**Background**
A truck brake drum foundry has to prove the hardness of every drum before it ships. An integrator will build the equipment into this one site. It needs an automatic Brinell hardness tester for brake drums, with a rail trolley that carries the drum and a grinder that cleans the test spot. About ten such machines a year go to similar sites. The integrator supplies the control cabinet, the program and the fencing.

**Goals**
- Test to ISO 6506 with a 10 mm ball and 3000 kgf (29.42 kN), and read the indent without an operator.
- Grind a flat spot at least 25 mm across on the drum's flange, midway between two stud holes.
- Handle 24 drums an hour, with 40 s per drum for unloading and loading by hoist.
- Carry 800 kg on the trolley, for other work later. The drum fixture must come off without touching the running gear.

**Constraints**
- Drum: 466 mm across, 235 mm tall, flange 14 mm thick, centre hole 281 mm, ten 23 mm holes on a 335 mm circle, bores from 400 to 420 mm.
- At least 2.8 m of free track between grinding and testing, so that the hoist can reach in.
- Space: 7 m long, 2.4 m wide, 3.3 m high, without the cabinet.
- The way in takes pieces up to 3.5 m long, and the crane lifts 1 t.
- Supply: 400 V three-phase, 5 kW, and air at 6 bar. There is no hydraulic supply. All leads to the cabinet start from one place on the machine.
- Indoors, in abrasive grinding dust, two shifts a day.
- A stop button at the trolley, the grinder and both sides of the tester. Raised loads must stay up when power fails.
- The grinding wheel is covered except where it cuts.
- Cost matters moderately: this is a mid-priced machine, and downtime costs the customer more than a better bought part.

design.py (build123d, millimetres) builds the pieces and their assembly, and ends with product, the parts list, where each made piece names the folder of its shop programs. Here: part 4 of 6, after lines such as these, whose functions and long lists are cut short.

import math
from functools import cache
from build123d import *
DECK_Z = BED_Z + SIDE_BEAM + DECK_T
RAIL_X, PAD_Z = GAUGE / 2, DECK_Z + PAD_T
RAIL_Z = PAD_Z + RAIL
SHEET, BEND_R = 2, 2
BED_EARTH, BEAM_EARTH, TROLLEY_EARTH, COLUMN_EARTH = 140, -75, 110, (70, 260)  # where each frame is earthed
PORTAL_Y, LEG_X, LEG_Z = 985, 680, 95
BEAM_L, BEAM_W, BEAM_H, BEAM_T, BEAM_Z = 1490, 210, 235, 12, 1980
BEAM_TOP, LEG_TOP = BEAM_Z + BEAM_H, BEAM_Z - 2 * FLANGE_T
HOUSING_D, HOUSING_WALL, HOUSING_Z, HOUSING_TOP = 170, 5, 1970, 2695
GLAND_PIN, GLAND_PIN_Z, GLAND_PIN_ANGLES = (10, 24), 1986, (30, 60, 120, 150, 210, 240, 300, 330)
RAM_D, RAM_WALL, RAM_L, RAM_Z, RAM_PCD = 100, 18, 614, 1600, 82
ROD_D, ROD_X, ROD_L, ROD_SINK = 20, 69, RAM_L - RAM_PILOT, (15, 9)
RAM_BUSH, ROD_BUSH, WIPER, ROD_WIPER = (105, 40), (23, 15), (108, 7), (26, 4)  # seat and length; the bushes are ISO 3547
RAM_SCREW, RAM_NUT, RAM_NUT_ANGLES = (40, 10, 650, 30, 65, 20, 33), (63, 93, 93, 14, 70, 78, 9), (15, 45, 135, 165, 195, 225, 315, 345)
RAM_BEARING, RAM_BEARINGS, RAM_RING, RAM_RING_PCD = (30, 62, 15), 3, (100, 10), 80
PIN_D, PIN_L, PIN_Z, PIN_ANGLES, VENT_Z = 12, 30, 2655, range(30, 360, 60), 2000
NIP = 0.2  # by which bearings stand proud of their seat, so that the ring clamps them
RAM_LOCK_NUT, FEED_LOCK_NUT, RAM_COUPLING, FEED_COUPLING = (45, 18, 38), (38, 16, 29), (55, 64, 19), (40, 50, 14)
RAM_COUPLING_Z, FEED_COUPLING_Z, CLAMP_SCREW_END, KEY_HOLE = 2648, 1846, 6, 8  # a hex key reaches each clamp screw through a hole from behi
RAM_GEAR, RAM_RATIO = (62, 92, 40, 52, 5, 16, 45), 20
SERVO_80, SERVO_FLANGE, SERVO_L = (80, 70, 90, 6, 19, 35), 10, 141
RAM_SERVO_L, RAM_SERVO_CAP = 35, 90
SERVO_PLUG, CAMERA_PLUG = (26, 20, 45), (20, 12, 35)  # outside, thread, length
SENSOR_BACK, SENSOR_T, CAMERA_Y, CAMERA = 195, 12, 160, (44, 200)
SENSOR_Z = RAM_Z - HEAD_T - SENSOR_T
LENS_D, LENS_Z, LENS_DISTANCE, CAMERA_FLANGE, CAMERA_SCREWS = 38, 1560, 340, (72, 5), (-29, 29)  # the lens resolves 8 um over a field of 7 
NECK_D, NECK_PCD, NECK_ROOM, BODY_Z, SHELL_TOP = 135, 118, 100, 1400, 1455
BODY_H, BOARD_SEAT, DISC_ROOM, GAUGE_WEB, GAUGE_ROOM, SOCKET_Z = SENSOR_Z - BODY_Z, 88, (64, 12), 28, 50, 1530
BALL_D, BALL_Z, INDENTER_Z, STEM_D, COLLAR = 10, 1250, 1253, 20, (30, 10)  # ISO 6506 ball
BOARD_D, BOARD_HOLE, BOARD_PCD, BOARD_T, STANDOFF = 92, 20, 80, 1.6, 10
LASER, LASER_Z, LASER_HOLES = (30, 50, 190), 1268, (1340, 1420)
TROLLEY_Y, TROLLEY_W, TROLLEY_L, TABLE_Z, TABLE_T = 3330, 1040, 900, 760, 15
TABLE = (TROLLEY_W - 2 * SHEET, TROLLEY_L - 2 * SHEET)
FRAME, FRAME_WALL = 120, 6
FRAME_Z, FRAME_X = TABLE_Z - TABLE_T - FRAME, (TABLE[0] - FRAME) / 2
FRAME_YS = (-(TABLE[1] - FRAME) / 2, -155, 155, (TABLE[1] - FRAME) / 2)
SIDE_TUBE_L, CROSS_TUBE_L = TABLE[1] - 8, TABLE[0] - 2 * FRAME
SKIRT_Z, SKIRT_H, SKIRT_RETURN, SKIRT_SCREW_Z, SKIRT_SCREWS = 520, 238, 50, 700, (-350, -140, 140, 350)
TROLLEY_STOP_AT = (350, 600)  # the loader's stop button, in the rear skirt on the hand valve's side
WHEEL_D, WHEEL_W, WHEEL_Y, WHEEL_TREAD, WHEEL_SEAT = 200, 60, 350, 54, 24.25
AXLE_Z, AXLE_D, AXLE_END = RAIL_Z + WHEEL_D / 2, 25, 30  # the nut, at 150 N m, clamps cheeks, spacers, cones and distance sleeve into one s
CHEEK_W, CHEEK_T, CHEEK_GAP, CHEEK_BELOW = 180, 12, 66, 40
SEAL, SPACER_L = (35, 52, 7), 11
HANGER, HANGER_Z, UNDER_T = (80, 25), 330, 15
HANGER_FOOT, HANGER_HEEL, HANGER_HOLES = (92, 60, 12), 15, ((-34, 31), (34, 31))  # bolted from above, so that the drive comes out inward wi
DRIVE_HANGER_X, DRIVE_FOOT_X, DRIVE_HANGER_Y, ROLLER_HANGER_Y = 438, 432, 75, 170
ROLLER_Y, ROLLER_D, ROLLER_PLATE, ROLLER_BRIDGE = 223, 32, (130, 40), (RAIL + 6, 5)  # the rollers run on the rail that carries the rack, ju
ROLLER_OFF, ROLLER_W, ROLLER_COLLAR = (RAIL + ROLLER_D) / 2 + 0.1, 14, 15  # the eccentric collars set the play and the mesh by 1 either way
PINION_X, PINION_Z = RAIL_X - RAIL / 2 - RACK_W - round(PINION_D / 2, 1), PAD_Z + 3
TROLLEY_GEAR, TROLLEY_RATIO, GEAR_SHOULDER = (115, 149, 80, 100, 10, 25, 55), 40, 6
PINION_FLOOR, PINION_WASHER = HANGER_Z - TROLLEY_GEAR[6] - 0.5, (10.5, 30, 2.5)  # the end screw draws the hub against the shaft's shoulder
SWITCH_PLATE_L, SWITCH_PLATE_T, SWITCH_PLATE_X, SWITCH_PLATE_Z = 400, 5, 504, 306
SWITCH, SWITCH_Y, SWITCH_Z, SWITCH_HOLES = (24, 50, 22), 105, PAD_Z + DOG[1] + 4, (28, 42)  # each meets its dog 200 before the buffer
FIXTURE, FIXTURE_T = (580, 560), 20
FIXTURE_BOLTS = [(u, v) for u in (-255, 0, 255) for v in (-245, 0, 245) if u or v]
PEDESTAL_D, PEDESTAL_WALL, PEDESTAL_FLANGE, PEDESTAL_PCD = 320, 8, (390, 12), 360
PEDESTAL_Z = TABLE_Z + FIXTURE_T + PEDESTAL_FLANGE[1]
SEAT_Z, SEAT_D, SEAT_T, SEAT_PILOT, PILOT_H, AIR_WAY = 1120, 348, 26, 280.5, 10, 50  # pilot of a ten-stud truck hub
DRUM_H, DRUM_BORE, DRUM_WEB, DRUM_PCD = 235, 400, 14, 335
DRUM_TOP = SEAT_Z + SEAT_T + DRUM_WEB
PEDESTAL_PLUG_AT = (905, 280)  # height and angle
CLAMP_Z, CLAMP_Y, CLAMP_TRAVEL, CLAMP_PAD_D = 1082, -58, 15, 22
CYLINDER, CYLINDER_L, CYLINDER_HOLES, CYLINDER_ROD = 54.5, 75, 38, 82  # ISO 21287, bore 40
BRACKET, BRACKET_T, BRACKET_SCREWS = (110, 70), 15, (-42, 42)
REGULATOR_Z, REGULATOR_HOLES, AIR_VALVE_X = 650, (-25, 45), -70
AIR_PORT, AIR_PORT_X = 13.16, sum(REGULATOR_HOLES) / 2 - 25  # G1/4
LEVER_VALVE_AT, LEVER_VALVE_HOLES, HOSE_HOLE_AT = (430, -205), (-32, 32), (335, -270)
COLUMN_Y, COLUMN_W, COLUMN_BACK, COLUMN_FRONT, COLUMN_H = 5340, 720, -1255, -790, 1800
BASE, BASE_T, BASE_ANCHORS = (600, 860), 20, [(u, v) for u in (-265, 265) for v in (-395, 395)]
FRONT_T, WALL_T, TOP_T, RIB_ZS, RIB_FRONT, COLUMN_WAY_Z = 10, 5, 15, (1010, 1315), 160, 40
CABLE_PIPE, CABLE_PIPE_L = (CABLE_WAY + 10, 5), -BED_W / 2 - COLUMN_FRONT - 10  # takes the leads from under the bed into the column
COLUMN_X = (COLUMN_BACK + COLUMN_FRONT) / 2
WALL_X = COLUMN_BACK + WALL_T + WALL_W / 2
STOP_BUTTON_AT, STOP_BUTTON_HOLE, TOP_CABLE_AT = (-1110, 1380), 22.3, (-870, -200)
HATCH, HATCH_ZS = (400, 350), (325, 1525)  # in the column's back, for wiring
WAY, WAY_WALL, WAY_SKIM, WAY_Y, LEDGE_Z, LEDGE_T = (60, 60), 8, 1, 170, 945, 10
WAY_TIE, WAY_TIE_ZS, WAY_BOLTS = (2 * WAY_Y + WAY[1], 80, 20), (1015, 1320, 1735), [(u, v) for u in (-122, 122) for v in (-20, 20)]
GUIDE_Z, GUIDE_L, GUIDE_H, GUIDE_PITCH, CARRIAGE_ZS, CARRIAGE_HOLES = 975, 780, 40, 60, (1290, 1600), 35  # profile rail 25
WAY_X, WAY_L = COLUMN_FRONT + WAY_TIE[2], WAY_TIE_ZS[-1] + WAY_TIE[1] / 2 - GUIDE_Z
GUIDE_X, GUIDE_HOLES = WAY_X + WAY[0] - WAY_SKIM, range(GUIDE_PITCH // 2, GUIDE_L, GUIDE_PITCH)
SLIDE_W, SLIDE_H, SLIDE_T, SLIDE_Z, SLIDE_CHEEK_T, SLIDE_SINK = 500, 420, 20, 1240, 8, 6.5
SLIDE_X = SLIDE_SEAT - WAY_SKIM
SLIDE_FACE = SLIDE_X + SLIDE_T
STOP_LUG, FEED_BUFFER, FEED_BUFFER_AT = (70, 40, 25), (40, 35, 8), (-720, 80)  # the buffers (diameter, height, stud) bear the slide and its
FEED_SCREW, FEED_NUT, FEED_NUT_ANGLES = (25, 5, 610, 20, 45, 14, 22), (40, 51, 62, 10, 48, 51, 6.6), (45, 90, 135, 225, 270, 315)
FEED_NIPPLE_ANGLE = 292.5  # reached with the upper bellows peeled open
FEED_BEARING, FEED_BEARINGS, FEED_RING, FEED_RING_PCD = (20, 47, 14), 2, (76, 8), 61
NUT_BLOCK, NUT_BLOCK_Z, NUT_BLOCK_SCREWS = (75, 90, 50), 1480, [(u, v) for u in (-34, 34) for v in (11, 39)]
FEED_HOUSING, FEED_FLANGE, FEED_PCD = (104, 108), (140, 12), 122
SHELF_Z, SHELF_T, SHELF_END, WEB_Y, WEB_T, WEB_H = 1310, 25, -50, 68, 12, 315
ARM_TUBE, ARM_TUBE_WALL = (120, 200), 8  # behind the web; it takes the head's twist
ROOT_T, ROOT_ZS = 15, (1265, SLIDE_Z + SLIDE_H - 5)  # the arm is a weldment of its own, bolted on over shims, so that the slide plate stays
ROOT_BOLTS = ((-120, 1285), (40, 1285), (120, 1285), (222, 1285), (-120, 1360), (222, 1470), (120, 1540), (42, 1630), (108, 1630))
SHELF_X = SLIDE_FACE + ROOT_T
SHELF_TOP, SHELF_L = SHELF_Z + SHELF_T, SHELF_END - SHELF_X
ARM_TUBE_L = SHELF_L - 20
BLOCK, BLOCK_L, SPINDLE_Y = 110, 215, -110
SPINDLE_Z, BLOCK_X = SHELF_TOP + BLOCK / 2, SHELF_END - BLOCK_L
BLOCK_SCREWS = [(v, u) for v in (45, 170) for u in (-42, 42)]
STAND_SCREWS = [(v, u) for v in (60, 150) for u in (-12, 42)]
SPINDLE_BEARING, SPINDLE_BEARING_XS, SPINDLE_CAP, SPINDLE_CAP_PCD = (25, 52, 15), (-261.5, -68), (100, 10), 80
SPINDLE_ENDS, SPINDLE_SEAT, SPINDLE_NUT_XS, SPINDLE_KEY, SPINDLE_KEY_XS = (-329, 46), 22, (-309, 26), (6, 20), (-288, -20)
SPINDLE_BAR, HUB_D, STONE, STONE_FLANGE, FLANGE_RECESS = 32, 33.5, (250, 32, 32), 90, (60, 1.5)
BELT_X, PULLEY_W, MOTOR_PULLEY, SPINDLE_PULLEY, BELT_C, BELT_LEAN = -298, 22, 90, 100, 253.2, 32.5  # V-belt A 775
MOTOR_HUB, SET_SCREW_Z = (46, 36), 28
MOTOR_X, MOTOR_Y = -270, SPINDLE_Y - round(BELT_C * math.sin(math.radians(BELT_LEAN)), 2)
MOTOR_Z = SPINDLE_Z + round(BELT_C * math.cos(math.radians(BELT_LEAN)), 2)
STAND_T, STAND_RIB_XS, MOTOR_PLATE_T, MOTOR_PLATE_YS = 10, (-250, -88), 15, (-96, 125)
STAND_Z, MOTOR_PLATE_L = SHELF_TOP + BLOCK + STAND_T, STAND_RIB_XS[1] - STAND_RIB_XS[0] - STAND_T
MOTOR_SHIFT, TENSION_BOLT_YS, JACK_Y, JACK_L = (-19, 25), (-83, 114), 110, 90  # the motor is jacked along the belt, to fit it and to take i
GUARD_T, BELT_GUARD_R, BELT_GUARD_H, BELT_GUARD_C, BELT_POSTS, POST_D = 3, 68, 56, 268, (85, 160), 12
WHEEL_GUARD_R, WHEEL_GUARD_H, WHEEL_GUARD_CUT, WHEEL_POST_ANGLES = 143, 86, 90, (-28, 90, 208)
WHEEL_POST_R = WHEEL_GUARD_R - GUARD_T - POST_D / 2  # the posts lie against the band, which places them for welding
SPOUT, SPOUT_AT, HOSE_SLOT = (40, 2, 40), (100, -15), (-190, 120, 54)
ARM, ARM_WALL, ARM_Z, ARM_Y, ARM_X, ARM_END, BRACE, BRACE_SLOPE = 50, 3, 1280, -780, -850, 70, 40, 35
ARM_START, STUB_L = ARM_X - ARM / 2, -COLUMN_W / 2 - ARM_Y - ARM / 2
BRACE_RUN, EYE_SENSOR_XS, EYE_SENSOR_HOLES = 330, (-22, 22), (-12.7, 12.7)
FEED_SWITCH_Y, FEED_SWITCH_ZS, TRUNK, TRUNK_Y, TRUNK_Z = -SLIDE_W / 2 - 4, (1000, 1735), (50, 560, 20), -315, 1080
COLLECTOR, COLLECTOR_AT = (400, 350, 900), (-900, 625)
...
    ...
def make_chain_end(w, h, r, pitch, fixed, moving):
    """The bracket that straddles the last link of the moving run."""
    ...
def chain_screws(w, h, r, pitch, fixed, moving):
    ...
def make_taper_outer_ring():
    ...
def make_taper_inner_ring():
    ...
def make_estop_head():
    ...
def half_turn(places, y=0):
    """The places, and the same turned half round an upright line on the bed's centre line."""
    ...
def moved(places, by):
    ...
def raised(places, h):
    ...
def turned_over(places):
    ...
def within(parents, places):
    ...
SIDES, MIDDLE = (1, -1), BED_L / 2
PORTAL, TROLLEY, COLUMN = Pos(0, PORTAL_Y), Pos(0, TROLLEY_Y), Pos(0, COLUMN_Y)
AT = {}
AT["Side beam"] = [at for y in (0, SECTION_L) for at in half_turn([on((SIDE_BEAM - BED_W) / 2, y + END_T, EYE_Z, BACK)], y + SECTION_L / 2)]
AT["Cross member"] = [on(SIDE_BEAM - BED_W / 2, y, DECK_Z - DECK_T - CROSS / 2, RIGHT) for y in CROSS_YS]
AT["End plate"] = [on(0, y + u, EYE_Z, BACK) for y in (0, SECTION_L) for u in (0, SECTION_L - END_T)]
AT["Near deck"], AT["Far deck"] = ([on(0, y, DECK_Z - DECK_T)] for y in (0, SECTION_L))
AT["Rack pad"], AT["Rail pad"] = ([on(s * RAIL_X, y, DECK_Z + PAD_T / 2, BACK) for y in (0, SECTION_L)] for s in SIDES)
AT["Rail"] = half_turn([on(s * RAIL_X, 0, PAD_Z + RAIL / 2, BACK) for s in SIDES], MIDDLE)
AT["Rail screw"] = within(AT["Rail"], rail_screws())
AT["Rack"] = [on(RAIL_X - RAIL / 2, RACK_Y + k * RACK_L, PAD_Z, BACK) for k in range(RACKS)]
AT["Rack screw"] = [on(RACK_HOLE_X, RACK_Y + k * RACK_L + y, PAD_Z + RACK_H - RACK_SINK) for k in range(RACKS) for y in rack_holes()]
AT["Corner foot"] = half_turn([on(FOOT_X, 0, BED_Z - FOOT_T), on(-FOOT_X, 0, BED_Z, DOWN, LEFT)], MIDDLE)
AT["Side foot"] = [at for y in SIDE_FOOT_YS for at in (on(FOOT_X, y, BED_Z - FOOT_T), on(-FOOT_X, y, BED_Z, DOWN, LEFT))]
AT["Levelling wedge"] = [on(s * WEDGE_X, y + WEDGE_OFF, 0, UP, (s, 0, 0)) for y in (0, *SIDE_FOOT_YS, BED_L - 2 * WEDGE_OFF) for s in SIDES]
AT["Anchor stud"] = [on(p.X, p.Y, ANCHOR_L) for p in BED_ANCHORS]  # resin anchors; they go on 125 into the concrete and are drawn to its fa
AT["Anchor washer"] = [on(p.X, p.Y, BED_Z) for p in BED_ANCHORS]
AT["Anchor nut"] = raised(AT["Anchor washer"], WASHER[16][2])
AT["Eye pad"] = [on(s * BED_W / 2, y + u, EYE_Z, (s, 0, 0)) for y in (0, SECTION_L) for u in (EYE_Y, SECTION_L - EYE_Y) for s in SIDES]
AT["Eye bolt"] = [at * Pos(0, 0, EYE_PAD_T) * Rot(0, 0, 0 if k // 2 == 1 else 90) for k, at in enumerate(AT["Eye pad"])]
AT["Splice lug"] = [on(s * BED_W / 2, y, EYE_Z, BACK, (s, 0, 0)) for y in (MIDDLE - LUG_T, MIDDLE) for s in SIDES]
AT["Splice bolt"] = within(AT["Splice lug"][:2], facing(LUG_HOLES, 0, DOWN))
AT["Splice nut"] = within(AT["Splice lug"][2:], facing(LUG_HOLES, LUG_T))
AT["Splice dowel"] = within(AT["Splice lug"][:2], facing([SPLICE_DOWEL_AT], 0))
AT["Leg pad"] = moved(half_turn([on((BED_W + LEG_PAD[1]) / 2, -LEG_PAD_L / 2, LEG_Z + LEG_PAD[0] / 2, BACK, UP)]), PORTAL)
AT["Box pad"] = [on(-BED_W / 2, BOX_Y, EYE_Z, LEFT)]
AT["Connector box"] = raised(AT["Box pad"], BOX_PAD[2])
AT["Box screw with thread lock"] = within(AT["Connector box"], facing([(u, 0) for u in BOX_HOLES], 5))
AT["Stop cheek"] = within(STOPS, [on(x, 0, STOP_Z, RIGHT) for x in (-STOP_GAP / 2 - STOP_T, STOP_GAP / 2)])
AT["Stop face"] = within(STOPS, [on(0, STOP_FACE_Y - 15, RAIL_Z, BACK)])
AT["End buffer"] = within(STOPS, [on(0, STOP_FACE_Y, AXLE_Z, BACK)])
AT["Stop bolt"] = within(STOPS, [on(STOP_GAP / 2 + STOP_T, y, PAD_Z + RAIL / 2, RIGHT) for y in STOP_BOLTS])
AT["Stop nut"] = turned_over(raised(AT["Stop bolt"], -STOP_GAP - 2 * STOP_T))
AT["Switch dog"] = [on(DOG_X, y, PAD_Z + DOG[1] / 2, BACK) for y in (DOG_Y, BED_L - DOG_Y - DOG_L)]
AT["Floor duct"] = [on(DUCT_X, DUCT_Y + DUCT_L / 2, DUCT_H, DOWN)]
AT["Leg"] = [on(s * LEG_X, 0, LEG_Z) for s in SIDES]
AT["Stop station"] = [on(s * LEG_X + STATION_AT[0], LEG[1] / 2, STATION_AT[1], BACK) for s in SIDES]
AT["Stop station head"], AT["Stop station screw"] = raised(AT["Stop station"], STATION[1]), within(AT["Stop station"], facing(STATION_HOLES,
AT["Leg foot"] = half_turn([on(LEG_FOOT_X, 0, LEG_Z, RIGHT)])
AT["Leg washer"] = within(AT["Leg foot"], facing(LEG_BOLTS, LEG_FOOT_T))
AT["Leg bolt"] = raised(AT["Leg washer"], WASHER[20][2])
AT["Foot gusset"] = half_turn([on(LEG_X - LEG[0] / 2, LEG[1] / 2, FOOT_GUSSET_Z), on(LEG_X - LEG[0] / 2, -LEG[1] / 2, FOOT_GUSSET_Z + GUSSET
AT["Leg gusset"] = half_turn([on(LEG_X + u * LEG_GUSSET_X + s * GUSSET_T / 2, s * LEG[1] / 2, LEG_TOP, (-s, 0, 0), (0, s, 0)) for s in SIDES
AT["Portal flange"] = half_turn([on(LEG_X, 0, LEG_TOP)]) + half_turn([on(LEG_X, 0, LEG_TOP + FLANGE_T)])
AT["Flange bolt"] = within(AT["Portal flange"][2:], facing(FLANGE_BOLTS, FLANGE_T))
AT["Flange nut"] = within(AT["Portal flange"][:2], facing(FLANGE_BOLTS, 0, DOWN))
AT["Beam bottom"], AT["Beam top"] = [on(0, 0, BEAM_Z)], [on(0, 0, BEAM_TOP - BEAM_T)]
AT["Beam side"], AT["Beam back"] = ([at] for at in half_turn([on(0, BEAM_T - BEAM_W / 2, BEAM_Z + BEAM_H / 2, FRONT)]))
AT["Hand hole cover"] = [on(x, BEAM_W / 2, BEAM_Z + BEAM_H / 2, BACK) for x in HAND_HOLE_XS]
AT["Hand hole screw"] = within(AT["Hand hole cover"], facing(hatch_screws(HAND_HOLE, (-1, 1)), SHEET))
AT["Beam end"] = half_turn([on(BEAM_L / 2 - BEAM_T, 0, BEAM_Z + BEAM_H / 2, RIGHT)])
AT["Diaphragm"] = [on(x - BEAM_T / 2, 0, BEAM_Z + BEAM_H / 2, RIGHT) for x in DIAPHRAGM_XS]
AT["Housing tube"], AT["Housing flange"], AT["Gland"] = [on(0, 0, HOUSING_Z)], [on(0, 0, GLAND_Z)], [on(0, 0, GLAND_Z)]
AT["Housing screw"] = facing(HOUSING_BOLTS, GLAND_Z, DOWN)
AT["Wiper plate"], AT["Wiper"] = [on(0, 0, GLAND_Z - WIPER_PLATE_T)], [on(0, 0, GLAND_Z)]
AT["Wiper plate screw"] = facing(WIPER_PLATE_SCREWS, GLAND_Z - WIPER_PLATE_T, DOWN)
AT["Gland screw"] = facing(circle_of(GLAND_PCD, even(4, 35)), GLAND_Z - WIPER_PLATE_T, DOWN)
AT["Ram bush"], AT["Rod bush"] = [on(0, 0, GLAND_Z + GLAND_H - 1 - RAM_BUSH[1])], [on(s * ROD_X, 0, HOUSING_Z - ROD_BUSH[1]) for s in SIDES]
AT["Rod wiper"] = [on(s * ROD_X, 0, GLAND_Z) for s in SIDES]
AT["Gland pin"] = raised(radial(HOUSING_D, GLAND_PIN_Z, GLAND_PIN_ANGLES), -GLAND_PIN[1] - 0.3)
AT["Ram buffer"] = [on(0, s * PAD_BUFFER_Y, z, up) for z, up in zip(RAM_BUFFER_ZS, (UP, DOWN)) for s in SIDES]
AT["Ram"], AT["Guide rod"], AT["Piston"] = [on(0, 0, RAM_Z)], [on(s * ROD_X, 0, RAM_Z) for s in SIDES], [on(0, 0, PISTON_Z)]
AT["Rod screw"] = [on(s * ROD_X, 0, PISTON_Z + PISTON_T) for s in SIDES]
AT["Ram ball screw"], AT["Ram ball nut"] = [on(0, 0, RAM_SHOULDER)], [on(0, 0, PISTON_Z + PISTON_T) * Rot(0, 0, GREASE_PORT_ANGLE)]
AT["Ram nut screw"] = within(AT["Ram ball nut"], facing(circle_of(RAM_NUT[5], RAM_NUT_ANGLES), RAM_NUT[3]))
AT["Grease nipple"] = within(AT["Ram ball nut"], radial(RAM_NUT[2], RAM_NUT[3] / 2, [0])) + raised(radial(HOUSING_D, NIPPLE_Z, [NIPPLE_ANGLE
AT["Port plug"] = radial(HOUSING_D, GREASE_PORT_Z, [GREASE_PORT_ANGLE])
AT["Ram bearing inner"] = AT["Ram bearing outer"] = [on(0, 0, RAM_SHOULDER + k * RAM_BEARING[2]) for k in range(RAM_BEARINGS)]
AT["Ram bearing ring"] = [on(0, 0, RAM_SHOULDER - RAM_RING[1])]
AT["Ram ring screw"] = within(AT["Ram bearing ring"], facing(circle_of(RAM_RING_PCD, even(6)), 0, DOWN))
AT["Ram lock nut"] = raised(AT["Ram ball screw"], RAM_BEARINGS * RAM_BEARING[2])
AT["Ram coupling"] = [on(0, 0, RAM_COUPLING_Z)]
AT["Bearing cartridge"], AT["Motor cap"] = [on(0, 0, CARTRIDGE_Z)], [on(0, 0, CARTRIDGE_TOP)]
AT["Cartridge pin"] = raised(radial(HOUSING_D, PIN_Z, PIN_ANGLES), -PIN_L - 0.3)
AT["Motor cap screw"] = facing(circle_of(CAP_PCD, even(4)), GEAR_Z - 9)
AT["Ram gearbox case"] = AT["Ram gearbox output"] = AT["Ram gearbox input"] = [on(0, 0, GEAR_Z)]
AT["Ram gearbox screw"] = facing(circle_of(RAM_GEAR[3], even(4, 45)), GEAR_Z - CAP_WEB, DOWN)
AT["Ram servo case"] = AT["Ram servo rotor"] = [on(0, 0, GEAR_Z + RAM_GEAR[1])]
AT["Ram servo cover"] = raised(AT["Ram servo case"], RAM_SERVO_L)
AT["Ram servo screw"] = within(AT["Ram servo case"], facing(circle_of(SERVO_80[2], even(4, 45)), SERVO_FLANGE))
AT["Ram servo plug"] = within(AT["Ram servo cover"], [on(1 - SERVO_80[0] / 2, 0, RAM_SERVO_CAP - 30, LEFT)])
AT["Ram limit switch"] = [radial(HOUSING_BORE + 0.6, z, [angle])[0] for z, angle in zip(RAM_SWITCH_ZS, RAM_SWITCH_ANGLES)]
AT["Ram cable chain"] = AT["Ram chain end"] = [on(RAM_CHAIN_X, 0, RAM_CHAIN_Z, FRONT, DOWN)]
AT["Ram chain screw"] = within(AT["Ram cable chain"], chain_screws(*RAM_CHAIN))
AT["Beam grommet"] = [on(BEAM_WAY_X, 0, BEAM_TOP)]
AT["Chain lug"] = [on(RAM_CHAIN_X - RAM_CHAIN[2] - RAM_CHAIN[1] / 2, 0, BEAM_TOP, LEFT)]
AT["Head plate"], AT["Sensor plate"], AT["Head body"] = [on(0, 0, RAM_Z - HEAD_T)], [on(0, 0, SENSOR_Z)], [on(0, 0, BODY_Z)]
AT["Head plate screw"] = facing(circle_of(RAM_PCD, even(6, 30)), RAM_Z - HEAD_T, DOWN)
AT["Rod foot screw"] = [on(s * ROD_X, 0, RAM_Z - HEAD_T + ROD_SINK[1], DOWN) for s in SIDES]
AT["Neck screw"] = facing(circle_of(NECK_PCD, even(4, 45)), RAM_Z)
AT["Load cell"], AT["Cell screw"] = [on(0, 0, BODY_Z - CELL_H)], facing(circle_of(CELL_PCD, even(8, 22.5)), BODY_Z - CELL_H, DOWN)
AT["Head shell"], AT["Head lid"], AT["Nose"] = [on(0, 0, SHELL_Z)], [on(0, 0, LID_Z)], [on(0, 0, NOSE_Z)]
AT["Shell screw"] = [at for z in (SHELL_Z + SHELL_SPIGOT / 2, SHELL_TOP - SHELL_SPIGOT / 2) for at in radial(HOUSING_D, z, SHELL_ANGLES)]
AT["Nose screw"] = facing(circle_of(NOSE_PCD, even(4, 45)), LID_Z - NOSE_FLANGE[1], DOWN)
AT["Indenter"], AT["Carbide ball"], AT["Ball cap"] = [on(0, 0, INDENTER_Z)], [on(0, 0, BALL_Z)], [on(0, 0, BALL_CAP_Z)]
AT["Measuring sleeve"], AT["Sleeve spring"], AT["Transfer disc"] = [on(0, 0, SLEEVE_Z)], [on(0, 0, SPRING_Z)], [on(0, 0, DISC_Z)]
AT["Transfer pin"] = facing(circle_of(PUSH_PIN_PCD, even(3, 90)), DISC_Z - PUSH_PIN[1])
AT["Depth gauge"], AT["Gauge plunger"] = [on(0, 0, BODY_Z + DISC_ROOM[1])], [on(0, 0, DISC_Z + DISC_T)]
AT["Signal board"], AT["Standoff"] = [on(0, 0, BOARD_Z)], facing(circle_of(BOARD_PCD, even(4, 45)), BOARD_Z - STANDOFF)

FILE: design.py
AT["Board screw"] = raised(AT["Standoff"], STANDOFF + BOARD_T)
AT["Head socket"] = radial(NECK_D, SOCKET_Z, [90])
AT["Head plug"] = raised(AT["Head socket"], 4)
AT["Camera"] = [on(0, CAMERA_Y, SENSOR_Z + SENSOR_T)]
AT["Camera plug"] = raised(AT["Camera"], CAMERA[1] - 20)
AT["Camera screw"] = within(AT["Camera"], facing([(u, 0) for u in CAMERA_SCREWS], CAMERA_FLANGE[1]))
AT["Laser range sensor"] = [on(0, HOUSING_D / 2, LASER_Z, BACK)]
AT["Laser screw"] = [on(0, HOUSING_D / 2 + LASER[1], z, BACK) for z in LASER_HOLES]
for name in list(AT)[list(AT).index("Leg"):]:
    AT[name] = moved(AT[name], PORTAL)

# ---- Trolley
FRAME_MID, SKIRT_MID = FRAME_Z + FRAME / 2, SKIRT_Z + SKIRT_H / 2
AT["Table"] = [on(0, 0, TABLE_Z - TABLE_T)]
AT["Side tube"] = half_turn([on(FRAME_X, SIDE_TUBE_L / 2, FRAME_MID, FRONT)])
AT["End tube"] = half_turn([on(CROSS_TUBE_L / 2, FRAME_YS[0], FRAME_MID, LEFT)])
AT["Cross tube"] = [on(CROSS_TUBE_L / 2, y, FRAME_MID, LEFT) for y in FRAME_YS[1:3]]
AT["Wheel"] = [on(s * RAIL_X, u * WHEEL_Y, AXLE_Z, (s, 0, 0)) for s in SIDES for u in SIDES]
AT["Wheel cheek"] = within(AT["Wheel"], [Pos(0, 0, CHEEK_GAP / 2), Pos(0, 0, -CHEEK_GAP / 2 - CHEEK_T)])
WHEEL_FLANKS = within(AT["Wheel"], [Rot(0, 0, 0), Rot(180, 0, 0)])
AT["Wheel bearing outer"] = AT["Wheel bearing inner"] = raised(WHEEL_FLANKS, WHEEL_W / 2 - WHEEL_SEAT)
AT["Wheel spacer"], AT["Hub seal"] = raised(WHEEL_FLANKS, CHEEK_GAP / 2 - SPACER_L), raised(WHEEL_FLANKS, WHEEL_W / 2 - SEAL[2])
AT["Distance sleeve"] = raised(AT["Wheel"], -DISTANCE_L / 2)
AT["Axle"] = raised(AT["Wheel"], CHEEK_GAP / 2 + CHEEK_T)
AT["Axle washer"] = raised(turned_over(AT["Wheel"]), CHEEK_GAP / 2 + CHEEK_T)
AT["Axle nut"] = raised(AT["Axle washer"], WASHER[20][2])
AT["Hanger"] = [on(DRIVE_HANGER_X, s * DRIVE_HANGER_Y, HANGER_Z + HANGER_FOOT[2]) for s in SIDES]
AT["Roller hanger"] = [on(RAIL_X, s * ROLLER_HANGER_Y, RAIL_Z + UNDER_T + HANGER_FOOT[2]) for s in SIDES]
AT["Hanger foot"] = [on(DRIVE_FOOT_X, s * DRIVE_HANGER_Y, HANGER_Z, UP, (s, 0, 0)) for s in SIDES] + [on(RAIL_X, s * ROLLER_HANGER_Y, RAIL_Z + UNDER_T, UP, (-s, 0, 0)) for s in SIDES]
AT["Hanger screw"] = within(AT["Hanger foot"], facing(HANGER_HOLES, HANGER_FOOT[2]))
AT["Drive plate"] = [on(PINION_X, 0, HANGER_Z - UNDER_T)]
AT["Roller plate"] = [on(RAIL_X, s * ROLLER_Y, RAIL_Z, UP, (-s, 0, 0)) for s in SIDES]
AT["Side roller stud"] = [on(RAIL_X + u * ROLLER_OFF, s * ROLLER_Y, RAIL_Z) for s in SIDES for u in SIDES]
AT["Side roller"], AT["Side roller nut"] = raised(AT["Side roller stud"], -ROLLER_W - 0.6), raised(AT["Side roller stud"], UNDER_T)
AT["Trolley gearbox case"] = AT["Trolley gearbox output"] = AT["Trolley gearbox input"] = [on(PINION_X, 0, HANGER_Z)]
AT["Trolley gearbox screw"] = within(AT["Drive plate"], facing(circle_of(TROLLEY_GEAR[3], even(4, 45)), 0, DOWN))
AT["Pinion"], AT["Pinion washer"] = [on(PINION_X, 0, PINION_Z)], [on(PINION_X, 0, PINION_FLOOR, DOWN)]
AT["Pinion screw with thread lock"] = raised(AT["Pinion washer"], PINION_WASHER[2])
AT["Trolley servo case"] = AT["Trolley servo rotor"] = raised(AT["Trolley gearbox case"], TROLLEY_GEAR[1])
AT["Trolley servo screw"] = within(AT["Trolley servo case"], facing(circle_of(SERVO_80[2], even(4, 45)), SERVO_FLANGE))
AT["Trolley servo plug"] = within(AT["Trolley servo case"], [on(-SERVO_80[0] / 2, 0, SERVO_L - 25, LEFT)])
AT["Switch plate"] = [on(SWITCH_PLATE_X, 0, SWITCH_PLATE_Z, RIGHT)]
AT["Trolley limit switch"] = [on(SWITCH_PLATE_X, s * SWITCH_Y, SWITCH_Z, LEFT) for s in SIDES]
AT["Trolley switch screw"] = within(AT["Trolley limit switch"], facing([(0, v) for v in SWITCH_HOLES], -SWITCH_PLATE_T, DOWN))
AT["Chain hanger"] = [on(TROLLEY_CHAIN_X, TROLLEY_CHAIN_Y + TROLLEY_CHAIN[5] + CHAIN_SCREW - TROLLEY_Y, CHAIN_HANGER_Z)]
AT["End skirt"], AT["Rear skirt"] = ([at] for at in half_turn([on(0, -TROLLEY_L / 2, SKIRT_MID, BACK)]))
AT["Side skirt"] = half_turn([on(TABLE[0] / 2, 0, SKIRT_MID, RIGHT)])
AT["Skirt screw with thread lock"] = half_turn([at for u in SKIRT_SCREWS for at in (on(u, -TROLLEY_L / 2, SKIRT_SCREW_Z, FRONT), on(TROLLEY_W / 2, u, SKIRT_SCREW_Z, RIGHT))])
AT["Skirt screw with thread lock"] += [on(-u, TROLLEY_L / 2, REGULATOR_Z, BACK) for u in REGULATOR_HOLES]
AT["Air regulator"] = AT["Air shut-off valve"] = [on(0, -TROLLEY_L / 2, REGULATOR_Z, FRONT)]
AT["Regulator screw"] = within(AT["Air regulator"], facing([(u, 0) for u in REGULATOR_HOLES], 3))
AT["Lever valve"] = [on(*LEVER_VALVE_AT, TABLE_Z)]
AT["Valve lever"] = raised(AT["Lever valve"], 18.05)
AT["Lever valve screw"] = within(AT["Lever valve"], facing([(0, u) for u in LEVER_VALVE_HOLES], 18))

AT["Fixture plate"], AT["Fixture bolt"] = [on(0, 0, TABLE_Z)], facing(FIXTURE_BOLTS, TABLE_Z + FIXTURE_T)
AT["Pedestal flange"], AT["Pedestal tube"], AT["Seat"] = [on(0, 0, TABLE_Z + FIXTURE_T)], [on(0, 0, PEDESTAL_Z)], [on(0, 0, SEAT_Z)]
AT["Pedestal bolt"] = facing(circle_of(PEDESTAL_PCD, even(8, 22.5)), PEDESTAL_Z)
AT["Locating pin"], AT["Pedestal plug"] = within(AT["Seat"], seat_pins()), radial(PEDESTAL_D, PEDESTAL_PLUG_AT[0], PEDESTAL_PLUG_AT[1:])
AT["Cylinder bracket"] = [on(0, CLAMP_Y + BRACKET_T, SEAT_Z, FRONT)]
AT["Bracket screw"] = facing([(u, CLAMP_Y + BRACKET_T / 2) for u in BRACKET_SCREWS], SEAT_Z + SEAT_T + PILOT_H)
AT["Clamp cylinder"] = [on(0, CLAMP_Y, CLAMP_Z, FRONT)]
AT["Cylinder screw"] = within(AT["Clamp cylinder"], facing(square(CYLINDER_HOLES), -BRACKET_T, DOWN))
AT["Clamp cylinder rod"] = raised(AT["Clamp cylinder"], CLAMP_TRAVEL)
AT["Clamp pad"] = raised(AT["Clamp cylinder rod"], CYLINDER_ROD)
AT["Brake drum"] = [on(0, 0, DRUM_TOP - DRUM_H)]
for name in list(AT)[list(AT).index("Table"):]:
    AT[name] = moved(AT[name], TROLLEY)
AT["Trolley cable chain"] = AT["Trolley chain end"] = [on(TROLLEY_CHAIN_X, TROLLEY_CHAIN_Y, DECK_Z + TROLLEY_CHAIN[1] / 2 + TROLLEY_CHAIN[2], RIGHT)]
AT["Trolley chain screw"] = within(AT["Trolley cable chain"], chain_screws(*TROLLEY_CHAIN))

# ---- Grinder
FEED_SHOULDER, BELT_WAY = COLUMN_H - NIP, (0, MOTOR_Y - SPINDLE_Y, MOTOR_Z - SPINDLE_Z)
SPINDLE = on(0, SPINDLE_Y, SPINDLE_Z, RIGHT)
BRACE_WAY = (0, -math.cos(math.radians(BRACE_SLOPE)), math.sin(math.radians(BRACE_SLOPE)))
AT["Column base"] = [on(COLUMN_X, 0, 0)]
AT["Column stud"] = within(AT["Column base"], facing(BASE_ANCHORS, 60))
AT["Column washer"] = within(AT["Column base"], facing(BASE_ANCHORS, BASE_T))
AT["Column nut"] = raised(AT["Column washer"], WASHER[16][2])
AT["Column front"], AT["Column back"] = [on(COLUMN_FRONT - FRONT_T, 0, BASE_T, RIGHT)], [on(COLUMN_BACK, 0, BASE_T, RIGHT)]
AT["Column near wall"], AT["Column far wall"] = [on(WALL_X, WALL_T - COLUMN_W / 2, BASE_T, FRONT)], [on(WALL_X, COLUMN_W / 2, BASE_T, FRONT)]
AT["Column rib"] = [on(WALL_X, 0, z) for z in RIB_ZS]
AT["Column top"], AT["Ledge"] = [on(GUIDE_X, 0, COLUMN_H - TOP_T)], [on(COLUMN_FRONT, 0, LEDGE_Z - LEDGE_T)]
AT["Cable pipe"] = [on(COLUMN_FRONT, 0, BASE_T + COLUMN_WAY_Z, RIGHT)]
AT["Way"], AT["Way tie"] = [on(WAY_X + WAY[0] / 2, s * WAY_Y, GUIDE_Z) for s in SIDES], [on(COLUMN_FRONT, 0, z, RIGHT) for z in WAY_TIE_ZS]
AT["Way bolt"] = within(AT["Way tie"], facing(WAY_BOLTS, WAY_TIE[2]))
AT["Arm stub"], AT["Sensor arm"] = [on(ARM_X, -COLUMN_W / 2, ARM_Z, FRONT)], [on(ARM_START, ARM_Y, ARM_Z, RIGHT)]
AT["Arm brace"] = [on(ARM_X, -COLUMN_W / 2, ARM_Z - ARM / 2 - BRACE_RUN * math.tan(math.radians(BRACE_SLOPE)), BRACE_WAY, (0, -BRACE_WAY[2], BRACE_WAY[1]))]
AT["Arm plug"], AT["Arm lead plug"] = [on(ARM_START, ARM_Y, ARM_Z, LEFT)], [on(ARM_END, ARM_Y, ARM_Z, RIGHT)]
AT["Light sensor"] = [on(x, ARM_Y - ARM / 2, ARM_Z, FRONT) for x in EYE_SENSOR_XS]
AT["Light sensor screw"] = within(AT["Light sensor"], facing([(0, v) for v in EYE_SENSOR_HOLES], 12))
AT["Emergency stop button"] = AT["Stop button head"] = AT["Stop button contacts"] = [on(STOP_BUTTON_AT[0], -COLUMN_W / 2, STOP_BUTTON_AT[1], FRONT)]
AT["Stop button nut"] = raised(AT["Emergency stop button"], ESTOP_PANEL - WALL_T)
AT["Hatch cover"] = [on(COLUMN_BACK, 0, z, LEFT) for z in HATCH_ZS]
AT["Hatch screw with thread lock"] = within(AT["Hatch cover"], facing(hatch_screws(HATCH, (-1, 0, 1)), SHEET))
AT["Feed limit switch"] = [on(COLUMN_FRONT, FEED_SWITCH_Y, z, RIGHT, UP) for z in FEED_SWITCH_ZS]
AT["Feed switch screw"] = within(AT["Feed limit switch"], facing([(0, v) for v in SWITCH_HOLES], SWITCH[2]))
AT["Trunking"] = [on(COLUMN_FRONT, TRUNK_Y, TRUNK_Z, RIGHT)]
AT["Trunking screw"] = within(AT["Trunking"], facing([(0, 40), (0, TRUNK[1] - 40)], 2))
AT["Guide rail"] = [on(GUIDE_X, s * WAY_Y, GUIDE_Z, RIGHT, UP) for s in SIDES]
AT["Guide rail screw"] = within(AT["Guide rail"], facing([(u, 0) for u in GUIDE_HOLES], 13))
AT["Carriage"] = [on(GUIDE_X, s * WAY_Y, z, RIGHT, UP) for s in SIDES for z in CARRIAGE_ZS]
AT["Carriage screw"] = within(AT["Carriage"], facing(square(CARRIAGE_HOLES), SLIDE_FACE - GUIDE_X - SLIDE_SINK))
AT["Feed buffer"] = [on(*FEED_BUFFER_AT, LEDGE_Z), on(*FEED_BUFFER_AT, COLUMN_H - TOP_T, DOWN)]
AT["Feed housing"], AT["Feed ball screw"] = [on(GUIDE_X, 0, COLUMN_H)], [on(GUIDE_X, 0, FEED_SHOULDER)]
AT["Feed housing screw"] = within(AT["Feed housing"], facing(circle_of(FEED_PCD, even(4, 45)), FEED_FLANGE[1]))
AT["Feed bearing inner"] = AT["Feed bearing outer"] = [on(GUIDE_X, 0, FEED_SHOULDER + k * FEED_BEARING[2]) for k in range(FEED_BEARINGS)]
AT["Feed bearing ring"] = raised(AT["Feed ball screw"], -FEED_RING[1])
AT["Feed ring screw"] = within(AT["Feed bearing ring"], facing(circle_of(FEED_RING_PCD, even(4)), 0, DOWN))
AT["Feed lock nut"], AT["Feed coupling"] = raised(AT["Feed ball screw"], FEED_BEARINGS * FEED_BEARING[2]), [on(GUIDE_X, 0, FEED_COUPLING_Z)]
AT["Feed servo case"] = AT["Feed servo rotor"] = raised(AT["Feed housing"], FEED_HOUSING[1])
AT["Feed servo screw"] = within(AT["Feed servo case"], facing(circle_of(SERVO_80[2], even(4, 45)), SERVO_FLANGE))
AT["Feed servo plug"] = within(AT["Feed servo case"], [on(-SERVO_80[0] / 2, 0, SERVO_L - 25, LEFT)])
AT["Nut block"], AT["Feed ball nut"] = [on(GUIDE_X, 0, NUT_BLOCK_Z)], [on(GUIDE_X, 0, NUT_BLOCK_Z + NUT_BLOCK[2])]
AT["Feed nut screw"] = within(AT["Feed ball nut"], facing(circle_of(FEED_NUT[5], FEED_NUT_ANGLES), FEED_NUT[3]))
AT["Nut block screw"] = [on(SLIDE_FACE, u, NUT_BLOCK_Z + v, RIGHT) for u, v in NUT_BLOCK_SCREWS]
AT["Slide plate"] = [on(SLIDE_X, 0, SLIDE_Z, RIGHT)]
AT["Slide cheek"] = [on((SLIDE_X + COLUMN_FRONT + 5) / 2, s * (SLIDE_W / 2 - SLIDE_CHEEK_T), SLIDE_Z, (0, s, 0)) for s in SIDES]
AT["Stop lug"] = [on(SLIDE_X, FEED_BUFFER_AT[1], z) for z in (SLIDE_Z, SLIDE_Z + SLIDE_H - STOP_LUG[2])]
AT["Arm root"], AT["Arm bolt"] = [on(SLIDE_FACE, 0, ROOT_ZS[0], RIGHT)], [on(SHELF_X, y, z, RIGHT) for y, z in ROOT_BOLTS]
AT["Arm tube"] = [on(SHELF_X, WEB_Y + WEB_T + ARM_TUBE[0] / 2, SHELF_Z + ARM_TUBE[1] / 2, RIGHT)]
AT["Arm cap"] = raised(AT["Arm tube"], ARM_TUBE_L)
AT["Shelf"], AT["Arm web"] = [on(SHELF_X, 0, SHELF_Z)], [on(SHELF_X, WEB_Y + WEB_T, SHELF_TOP, FRONT)]
AT["Lower bellows"], AT["Upper bellows"] = [on(COLUMN_FRONT, 0, LEDGE_Z)], [on(COLUMN_FRONT, 0, SLIDE_Z + SLIDE_H)]
AT["Feed cable chain"] = AT["Feed chain end"] = [on(*FEED_CHAIN_AT, FRONT, DOWN)]
AT["Feed chain screw"] = within(AT["Feed cable chain"], chain_screws(*FEED_CHAIN))
AT["Spindle"] = AT["Wheel hub"] = [SPINDLE]
AT["Spindle block"] = raised([SPINDLE], BLOCK_X)
AT["Block screw"] = [on(BLOCK_X + v, SPINDLE_Y + u, SHELF_Z, DOWN) for v, u in BLOCK_SCREWS]
AT["Spindle bearing inner"] = AT["Spindle bearing outer"] = [SPINDLE * Pos(0, 0, x) for x in SPINDLE_BEARING_XS]
AT["Spindle cap"] = [on(BLOCK_X, SPINDLE_Y, SPINDLE_Z, LEFT), on(SHELF_END, SPINDLE_Y, SPINDLE_Z, RIGHT)]
AT["Spindle cap screw"] = within(AT["Spindle cap"], facing(circle_of(SPINDLE_CAP_PCD, even(4, 45)), SPINDLE_CAP[1] + GUARD_T))
AT["Spindle key"] = [on(x, SPINDLE_Y + SPINDLE_SEAT / 2 - 3.5, SPINDLE_Z, BACK) for x in SPINDLE_KEY_XS]
AT["Pulley nut with thread lock"], AT["Wheel nut"] = ([on(x, SPINDLE_Y, SPINDLE_Z, up)] for x, up in zip(SPINDLE_NUT_XS, (LEFT, RIGHT)))
AT["Spindle pulley"] = raised([SPINDLE], BELT_X - PULLEY_W / 2)
AT["Grinding wheel"], AT["Wheel flange"] = raised([SPINDLE], -STONE[1] / 2), raised([SPINDLE], STONE[1] / 2)
AT["Stand foot"] = [on(BLOCK_X, SPINDLE_Y, SHELF_TOP + BLOCK)]
AT["Stand screw"] = within(AT["Stand foot"], facing(STAND_SCREWS, STAND_T))
AT["Stand rib"] = [on(x, SPINDLE_Y, STAND_Z, RIGHT) for x in STAND_RIB_XS]
AT["Motor plate"] = [on(MOTOR_X, MOTOR_Y, MOTOR_PLATE_Z)]
AT["Tension washer"] = raised(within(AT["Motor plate"], tension_bolts()), STAND_T)
AT["Tension bolt"] = raised(AT["Tension washer"], WASHER[8][2])
AT["Jack screw"], AT["Jack nut"] = (within(AT["Motor plate"], [on(MOTOR_C + MOTOR_B / 2, JACK_Y, z)]) for z in (STAND_Z + JACK_L - MOTOR_PLATE_Z, MOTOR_PLATE_T))
AT["Spindle motor housing"] = AT["Spindle motor cowl"] = AT["Spindle motor shaft"] = [on(MOTOR_X, MOTOR_Y, MOTOR_Z - MOTOR_H, UP, LEFT)]
AT["Motor bolt"] = within(AT["Motor plate"], facing(motor_feet(), 0, DOWN))
AT["Motor nut"] = within(AT["Motor plate"], facing(motor_feet(), MOTOR_PLATE_T + MOTOR_HA))
AT["Motor pulley"] = [on(BELT_X - PULLEY_W / 2, MOTOR_Y, MOTOR_Z, RIGHT, UP)]
AT["Pulley set screw with thread lock"] = within(AT["Motor pulley"], radial(MOTOR_HUB[0], SET_SCREW_Z, [0]))
AT["V-belt"] = [on(BELT_X, SPINDLE_Y, SPINDLE_Z, LEFT, BELT_WAY)]
AT["Belt guard back"] = [on(BLOCK_X - SPINDLE_CAP[1], SPINDLE_Y, SPINDLE_Z, LEFT, BELT_WAY)]
AT["Belt guard band"], AT["Belt guard lid"] = raised(AT["Belt guard back"], GUARD_T), raised(AT["Belt guard back"], GUARD_T + BELT_GUARD_H)
AT["Belt guard post"] = within(AT["Belt guard back"], facing([(u, 0) for u in BELT_POSTS], GUARD_T))
AT["Wheel guard back"] = raised([SPINDLE], SHELF_END + SPINDLE_CAP[1])
AT["Wheel guard band"], AT["Wheel guard lid"] = raised(AT["Wheel guard back"], GUARD_T), raised(AT["Wheel guard back"], GUARD_T + WHEEL_GUARD_H)
AT["Wheel guard post"] = within(AT["Wheel guard back"], facing(circle_of(2 * WHEEL_POST_R, WHEEL_POST_ANGLES), GUARD_T))
AT["Guard screw with thread lock"] = raised(AT["Belt guard post"], BELT_GUARD_H + SHEET) + raised(AT["Wheel guard post"], WHEEL_GUARD_H + GUARD_T)
AT["Dust spout"] = within(AT["Wheel guard back"], facing([SPOUT_AT], 0, DOWN))
AT["Dust collector"] = [on(*COLLECTOR_AT, 0)]
for name in list(AT)[list(AT).index("Column base"):]:
    AT[name] = moved(AT[name], COLUMN)
FEED_CHAIN_HALF = FEED_CHAIN[2] + FEED_CHAIN[1] / 2
AT["Chain lug"] += [on(FEED_CHAIN_AT[0] + s * (FEED_CHAIN_HALF + off), COLUMN_Y + FEED_CHAIN_AT[1], z, (s, 0, 0)) for s, z, off in ((-1, COLUMN_H, 0), (1, SHELF_TOP, CHAIN_END))]
AT["Grease nipple"] += within(AT["Feed ball nut"], radial(FEED_NUT[2], FEED_NUT[3] / 2, [FEED_NIPPLE_ANGLE]))
for name in ("Emergency stop button", "Stop button head", "Stop button contacts", "Stop button nut"):
    AT[name] = AT[name] + [TROLLEY * on(TROLLEY_STOP_AT[0], TROLLEY_L / 2, TROLLEY_STOP_AT[1], BACK)]

# ---- Grommets, and the earth points of bed, portal, trolley and column
AT["Grommet"] = [on(TROLLEY_CHAIN_X, DECK_HOLE_Y, DECK_Z), TROLLEY * on(*HOSE_HOLE_AT, TABLE_Z),
                 *raised(AT["Cable pipe"], CABLE_PIPE_L), *[COLUMN * on(*TOP_CABLE_AT, z) for z in (COLUMN_H, *(z + WALL_T for z in RIB_ZS))],
                 COLUMN * on(COLLECTOR_AT[0], COLUMN_W / 2, COLLECTOR_LEAD_Z, BACK), PORTAL * on(-LEG_X, 0, BEAM_Z + BEAM_T)]
AT["Earth terminal"] = [AT["Connector box"][0] * on(BED_EARTH, 0, 0, UP, FRONT), PORTAL * on(BEAM_WAY_X, BEAM_EARTH, BEAM_TOP, UP, BACK),
                        AT["Chain hanger"][0] * on(0, CHAIN_HANGER_T / 2, TROLLEY_EARTH, BACK, DOWN), COLUMN * on(COLUMN_FRONT - FRONT_T, COLUMN_EARTH[0], BASE_T + COLUMN_EARTH[1], LEFT, DOWN)]
AT["Earth screw"] = raised(AT["Earth terminal"], TERMINAL_T)

# ---- Standard parts
STANDARD = {
    "Rail screw": "ISO10642 M10x60", "Rack screw": "ISO4762 M8x35", "Anchor stud": "ROD M16x140", "Anchor washer": "ISO7089 M16",
    "Anchor nut": "ISO4032 M16", "Splice bolt": "ISO4017 M16x70", "Splice nut": "ISO4032 M16", "Box screw with thread lock": "ISO4762 M8x16",
    "Stop bolt": "ISO4017 M12x90", "Stop nut": "ISO4032 M12", "Leg washer": "ISO7089 M20", "Leg bolt": "ISO4017 M20x60",
    "Flange bolt": "ISO4017 M16x60", "Flange nut": "ISO4032 M16", "Housing screw": "ISO4762 M12x45", "Wiper plate screw": "ISO10642 M10x35",
    "Gland screw": "ISO10642 M8x35", "Rod screw": "ISO4762 M8x40", "Ram nut screw": "ISO4762 M8x50", "Ram ring screw": "ISO10642 M6x20",
    "Motor cap screw": "ISO4762 M8x35", "Ram gearbox screw": "ISO4762 M5x20", "Ram servo screw": "ISO4762 M6x20", "Ram chain screw": "ISO10642 M6x16",
    "Head plate screw": "ISO10642 M8x40", "Neck screw": "ISO4762 M8x55", "Cell screw": "ISO4762 M6x45", "Shell screw": "ISO7380 M5x12",
    "Nose screw": "ISO4762 M5x20", "Transfer pin": "ISO2338 5x95", "Board screw": "ISO4762 M3x6", "Laser screw": "ISO4762 M5x55",
    "Axle washer": "ISO7089 M20", "Axle nut": "ISO7040 M20", "Hanger screw": "ISO4017 M10x25", "Side roller nut": "ISO4035 M12x1.5",
    "Trolley gearbox screw": "ISO4762 M10x30", "Pinion screw with thread lock": "ISO4017 M10x25", "Trolley servo screw": "ISO4762 M6x20",
    "Trolley switch screw": "ISO4762 M5x20", "Skirt screw with thread lock": "ISO7380 M6x10", "Regulator screw": "ISO4762 M6x12",
    "Lever valve screw": "ISO4762 M6x30", "Fixture bolt": "ISO4017 M12x35", "Pedestal bolt": "ISO4017 M10x30", "Bracket screw": "ISO10642 M8x50",
    "Cylinder screw": "ISO4762 M6x25", "Trolley chain screw": "ISO10642 M6x16", "Column stud": "ROD M16x60", "Column washer": "ISO7089 M16",
    "Column nut": "ISO4032 M16", "Light sensor screw": "ISO4762 M3x16", "Hatch screw with thread lock": "ISO7380 M5x8",
    "Feed switch screw": "ISO4762 M5x30", "Trunking screw": "ISO4762 M5x8", "Guide rail screw": "ISO4762 M6x25", "Carriage screw": "ISO4762 M6x20",
    "Feed housing screw": "ISO4762 M8x25", "Feed ring screw": "ISO10642 M5x16", "Feed servo screw": "ISO4762 M6x20", "Feed nut screw": "ISO4762 M6x20",
    "Nut block screw": "ISO4762 M8x30", "Feed chain screw": "ISO10642 M6x16", "Block screw": "ISO4762 M10x40", "Spindle cap screw": "ISO4762 M6x25",
    "Pulley nut with thread lock": "ISO4032 M20", "Wheel nut": "ISO4032 M20", "Stand screw": "ISO4762 M8x25",
    "Pulley set screw with thread lock": "ISO4026 M6x8", "Guard screw with thread lock": "ISO7380 M6x12", "Earth screw": "ISO4762 M6x12",
    "Splice dowel": "ISO2338 16x50", "Stop station screw": "ISO4762 M4x12", "Hand hole screw": "ISO7380 M5x12", "Rod foot screw": "ISO4762 M8x30",
    "Camera screw": "ISO4762 M5x16", "Way bolt": "ISO4762 M10x35", "Arm bolt": "ISO4762 M12x30", "Tension washer": "ISO7089 M8",
    "Tension bolt": "ISO4017 M8x25", "Jack screw": "ISO4017 M8x90", "Jack nut": "ISO4032 M8",
}


# ================================================================ Words for the product
SHAPES = {}


def copies(name, piece=None):
    SHAPES[name] = piece or make_standard(STANDARD[name])
    return [at * SHAPES[name] for at in AT[name]]


def some(name, *numbers):
    return [f"{name}-{k}" for k in numbers]


def every(*names):
    return [f"{name}-{k + 1}" for name in names for k in range(len(AT[name]))]


def between(first, last):
    names = list(AT)
    return every(*names[names.index(first):names.index(last) + 1])


def place_of(copy):
    name, number = copy.rsplit("-", 1)
    return AT[name][int(number) - 1]


def made(material, finish, *names, **words):
    return {name: {"folder": name.lower().replace(" ", "_"), "material": material, "finish": finish, **words} for name in names}


def bought(unit, finish, material, *names, **words):
    return {name: {"bought": unit, "finish": finish, "material": material, **words} for name in names}


def threads(male, d, z0, z1, points=((0, 0),), pitch=None):
    return [{"male": male, "d": d, "pitch": pitch or PITCH[d], "from": [x, y, z0], "to": [x, y, z1]} for x, y in points]


def socket_thread(side, z):
    return [{"male": True, "d": SERVO_PLUG[1], "pitch": 1, "from": [-side / 2, 0, z], "to": [-side / 2 - 10, 0, z]}]


def air_thread(male, length):
    return [{"male": male, "d": AIR_PORT, "pitch": 1.337, "from": [AIR_PORT_X, -24, 26], "to": [AIR_PORT_X + length, -24, 26]}]


def port_thread(nut, angle):
    ends = [[*circle_of(d, [angle])[0], nut[3] / 2] for d in (nut[2], nut[2] - 16)]
    return [{"male": False, "d": 6, "pitch": 1, "from": ends[0], "to": ends[1]}]

def gearbox_threads(side, length, pilot, pcd, m, *_):
    return threads(False, m, 0, 2.2 * m, circle_of(pcd, even(4, 45))) + threads(False, SERVO_80[3], length, length - 14, circle_of(SERVO_80[2], even(4, 45)))


@cache
def box_of(copy):
    box = (place_of(copy) * SHAPES[copy.rsplit("-", 1)[0]]).bounding_box()
    return tuple(box.min), tuple(box.max)


def meet(a, b):
    """Whether two copies lie on one another, with more than an edge."""
    shared = sorted(min(high) - max(low) for low, high in zip(zip(box_of(a)[0], box_of(b)[0]), zip(box_of(a)[1], box_of(b)[1])))
    return shared[0] > -0.1 and shared[1] > 1


def joined(how, name, *others):
    return [[a, b, how] for a in every(name) for b in every(*others) if a != b and meet(a, b)]


def put(way, travel, *parts, **words):
    return {"put": [copy for part in parts for copy in (part if isinstance(part, list) else [part] if part[0] == "@" else every(part))], "from": list(way), "travel": travel, **words}


def routed(parts, *path):
    return {"put": parts, "path": [list(move) for move in path]}


def driven(travel, part, way=UP):
    """Steps for copies that each come in along an axis of their own."""
    ways = {}
    for copy in part if isinstance(part, list) else every(part):
        along = (place_of(copy) * Pos(*way)).position - place_of(copy).position
        ways.setdefault(tuple(round(v, 4) + 0 for v in along), []).append(copy)
    return [put(along, travel, same) for along, same in ways.items()]


def group(name, first, *steps):
    return {"group": name, "steps": [{"put": first}, *steps]}


def joint(name, kind, parent, at, axis, limits=None, **words):
    return {"name": name, "type": kind, "on": parent, "moves": name, "at": list(at), "axis": list(axis), **({"range": list(limits)} if limits else {}), **words}


def geared(follows, drive, ratio, *pair):
    return {"follows": follows, "drive": drive, "ratio": ratio, "between": list(pair), "unit": True}


def cable(d, finish, *way):
    """A cable along a way of (body, x, y, z) corners, each bent to 3.5 diameters or to a fifth number."""
    points, through = [Vector(stop[1:4]) for stop in way], []
    for k, (stop, here) in enumerate(zip(way, points)):
        into, out = (here - points[k - 1]).normalized() if k else None, (points[k + 1] - here).normalized() if k + 1 < len(way) else None
        if into is None or out is None or into.get_angle(out) < 1:
            through.append([stop[0], list(here), list(into or out)])
        else:
            reach = (stop[4] if len(stop) > 4 else 3.5 * d) * math.tan(math.radians(into.get_angle(out) / 2))
            through += [[stop[0], list(here - into * reach), list(into)], [stop[0], list(here + out * reach), list(out)]]
    return {"d": d, "finish": finish, "through": through}


if __name__ == "__main__":
    assembly = Compound(children=[
        *copies("Side beam", make_side_beam()),  # Side beam
        *copies("Cross member", make_cross_member()),  # Cross member
        *copies("End plate", make_end_plate()),  # End plate
        *copies("Near deck", make_near_deck()),  # Near deck
        *copies("Far deck", make_far_deck()),  # Far deck
        *copies("Rack pad", make_rack_pad()),  # Rack pad
        *copies("Rail pad", make_rail_pad()),  # Rail pad
        *copies("Rail", make_rail()),  # Rail
        *copies("Rail screw"),  # Rail screw
        *copies("Rack", make_rack()),  # Rack
        *copies("Rack screw"),  # Rack screw
        *copies("Corner foot", make_corner_foot()),  # Corner foot
        *copies("Side foot", make_side_foot()),  # Side foot
        *copies("Levelling wedge", make_levelling_wedge()),  # Levelling wedge
        *copies("Anchor stud"),  # Anchor stud
        *copies("Anchor washer"),  # Anchor washer
        *copies("Anchor nut"),  # Anchor nut
        *copies("Eye pad", make_eye_pad()),  # Eye pad
        *copies("Eye bolt", make_eye_bolt()),  # Eye bolt
        *copies("Splice lug", make_splice_lug()),  # Splice lug
        *copies("Splice bolt"),  # Splice bolt
        *copies("Splice nut"),  # Splice nut
        *copies("Splice dowel"),  # Splice dowel
        *copies("Leg pad", make_leg_pad()),  # Leg pad
        *copies("Box pad", make_box_pad()),  # Box pad
        *copies("Connector box", make_connector_box()),  # Connector box
        *copies("Box screw with thread lock"),  # Box screw with thread lock
        *copies("Stop cheek", make_stop_cheek()),  # Stop cheek
        *copies("Stop face", make_stop_face()),  # Stop face
        *copies("End buffer", make_end_buffer()),  # End buffer
        *copies("Stop bolt"),  # Stop bolt
        *copies("Stop nut"),  # Stop nut
        *copies("Switch dog", make_switch_dog()),  # Switch dog
        *copies("Floor duct", make_floor_duct()),  # Floor duct
        *copies("Leg", make_leg()),  # Leg
        *copies("Stop station", make_stop_station()),  # Stop station
        *copies("Stop station head", make_estop_head()),  # Stop station head
        *copies("Stop station screw"),  # Stop station screw
        *copies("Leg foot", make_leg_foot()),  # Leg foot
        *copies("Leg washer"),  # Leg washer
        *copies("Leg bolt"),  # Leg bolt
        *copies("Foot gusset", make_foot_gusset()),  # Foot gusset
        *copies("Leg gusset", make_leg_gusset()),  # Leg gusset
        *copies("Portal flange", make_portal_flange()),  # Portal flange
        *copies("Flange bolt"),  # Flange bolt
        *copies("Flange nut"),  # Flange nut
        *copies("Beam bottom", make_beam_bottom()),  # Beam bottom
        *copies("Beam top", make_beam_top()),  # Beam top
        *copies("Beam side", make_beam_side()),  # Beam side
        *copies("Beam back", make_beam_back()),  # Beam back
        *copies("Hand hole cover", make_hand_hole_cover()),  # Hand hole cover
        *copies("Hand hole screw"),  # Hand hole screw
        *copies("Beam end", make_beam_end()),  # Beam end
        *copies("Diaphragm", make_diaphragm()),  # Diaphragm
        *copies("Housing tube", make_housing_tube()),  # Housing tube
        *copies("Housing flange", make_housing_flange()),  # Housing flange
        *copies("Gland", make_gland()),  # Gland
        *copies("Housing screw"),  # Housing screw
        *copies("Wiper plate", make_wiper_plate()),  # Wiper plate
        *copies("Wiper", ring(RAM_D, *WIPER)),  # Wiper
        *copies("Wiper plate screw"),  # Wiper plate screw
        *copies("Gland screw"),  # Gland screw
        *copies("Ram bush", ring(RAM_D + 0.06, *RAM_BUSH)),  # Ram bush
        *copies("Rod bush", ring(ROD_D + 0.06, *ROD_BUSH, 0.3)),  # Rod bush
        *copies("Rod wiper", ring(ROD_D, *ROD_WIPER)),  # Rod wiper
        *copies("Gland pin", pull_dowel(*GLAND_PIN)),  # Gland pin
        *copies("Ram buffer", make_pad_buffer()),  # Ram buffer
        *copies("Ram", make_ram()),  # Ram
        *copies("Guide rod", make_guide_rod()),  # Guide rod
        *copies("Piston", make_piston()),  # Piston
        *copies("Rod screw"),  # Rod screw
        *copies("Ram ball screw", ball_screw(*RAM_SCREW)),  # Ram ball screw
        *copies("Ram ball nut", ball_nut(RAM_SCREW[0], RAM_NUT, RAM_NUT_ANGLES, 0, 0)),  # Ram ball nut
        *copies("Ram nut screw"),  # Ram nut screw
        *copies("Grease nipple", make_grease_nipple()),  # Grease nipple
        *copies("Port plug", make_port_plug()),  # Port plug
        *copies("Ram bearing inner", bearing_inner(*RAM_BEARING)),  # Ram bearing inner
        *copies("Ram bearing outer", bearing_outer(*RAM_BEARING)),  # Ram bearing outer
        *copies("Ram bearing ring", make_ram_bearing_ring()),  # Ram bearing ring
        *copies("Ram ring screw"),  # Ram ring screw
        *copies("Ram lock nut", lock_nut(RAM_SCREW[3], *RAM_LOCK_NUT)),  # Ram lock nut
        *copies("Ram coupling", make_coupling(RAM_COUPLING, RAM_SCREW[5], RAM_GEAR[5])),  # Ram coupling
        *copies("Bearing cartridge", make_bearing_cartridge()),  # Bearing cartridge
        *copies("Motor cap", make_motor_cap()),  # Motor cap
        *copies("Cartridge pin", pull_dowel(PIN_D, PIN_L)),  # Cartridge pin
        *copies("Motor cap screw"),  # Motor cap screw
        *copies("Ram gearbox case", gearbox_case(*RAM_GEAR)),  # Ram gearbox case
        *copies("Ram gearbox output", gearbox_output(*RAM_GEAR)),  # Ram gearbox output
        *copies("Ram gearbox input", gearbox_input(*RAM_GEAR)),  # Ram gearbox input
        *copies("Ram gearbox screw"),  # Ram gearbox screw
        *copies("Ram servo case", servo_case(SERVO_80, RAM_SERVO_L, socket=False)),  # Ram servo case
        *copies("Ram servo rotor", servo_rotor(SERVO_80, RAM_SERVO_L)),  # Ram servo rotor
        *copies("Ram servo cover", make_ram_servo_cover()),  # Ram servo cover
        *copies("Ram servo screw"),  # Ram servo screw
        *copies("Ram servo plug", make_ram_servo_plug()),  # Ram servo plug
        *copies("Ram limit switch", make_barrel_switch()),  # Ram limit switch
        *copies("Ram cable chain", make_cable_chain(*RAM_CHAIN)),  # Ram cable chain
        *copies("Ram chain end", make_chain_end(*RAM_CHAIN)),  # Ram chain end
        *copies("Ram chain screw"),  # Ram chain screw
        *copies("Beam grommet", make_beam_grommet()),  # Beam grommet
        *copies("Chain lug", make_chain_lug()),  # Chain lug
        *copies("Head plate", make_head_plate()),  # Head plate
        *copies("Sensor plate", make_sensor_plate()),  # Sensor plate
        *copies("Head body", make_head_body()),  # Head body
        *copies("Head plate screw"),  # Head plate screw
        *copies("Rod foot screw"),  # Rod foot screw
        *copies("Neck screw"),  # Neck screw
        *copies("Load cell", make_load_cell()),  # Load cell
        *copies("Cell screw"),  # Cell screw
        *copies("Head shell", make_head_shell()),  # Head shell
        *copies("Head lid", make_head_lid()),  # Head lid
        *copies("Nose", make_nose()),  # Nose
        *copies("Shell screw"),  # Shell screw
        *copies("Nose screw"),  # Nose screw
        *copies("Indenter", make_indenter()),  # Indenter
        *copies("Carbide ball", make_standard(f"BALL {BALL_D}")),  # Carbide ball
        *copies("Ball cap", make_ball_cap()),  # Ball cap
        *copies("Measuring sleeve", make_measuring_sleeve()),  # Measuring sleeve
        *copies("Sleeve spring", make_sleeve_spring()),  # Sleeve spring
        *copies("Transfer disc", make_transfer_disc()),  # Transfer disc
        *copies("Transfer pin"),  # Transfer pin
        *copies("Depth gauge", make_depth_gauge()),  # Depth gauge
        *copies("Gauge plunger", make_gauge_plunger()),  # Gauge plunger
        *copies("Signal board", make_signal_board()),  # Signal board
        *copies("Standoff", make_standoff()),  # Standoff
        *copies("Board screw"),  # Board screw
        *copies("Head socket", make_head_socket()),  # Head socket
        *copies("Head plug", make_head_plug()),  # Head plug
        *copies("Camera", make_camera()),  # Camera
        *copies("Camera plug", make_plug(*CAMERA_PLUG)),  # Camera plug
        *copies("Camera screw"),  # Camera screw
        *copies("Laser range sensor", make_laser_sensor()),  # Laser range sensor
        *copies("Laser screw"),  # Laser screw
        *copies("Table", make_table()),  # Table
        *copies("Side tube", make_side_tube()),  # Side tube
        *copies("End tube", make_end_tube()),  # End tube
        *copies("Cross tube", make_cross_tube()),  # Cross tube
        *copies("Wheel", make_wheel()),  # Wheel
        *copies("Wheel cheek", make_wheel_cheek()),  # Wheel cheek
        *copies("Wheel bearing outer", make_taper_outer_ring()),  # Wheel bearing outer
        *copies("Wheel bearing inner", make_taper_inner_ring()),  # Wheel bearing inner
        *copies("Wheel spacer", make_wheel_spacer()),  # Wheel spacer
        *copies("Distance sleeve", make_distance_sleeve()),  # Distance sleeve
        *copies("Hub seal", ring(*SEAL)),  # Hub seal
        *copies("Axle", make_axle()),  # Axle
        *copies("Axle washer"),  # Axle washer
        *copies("Axle nut"),  # Axle nut
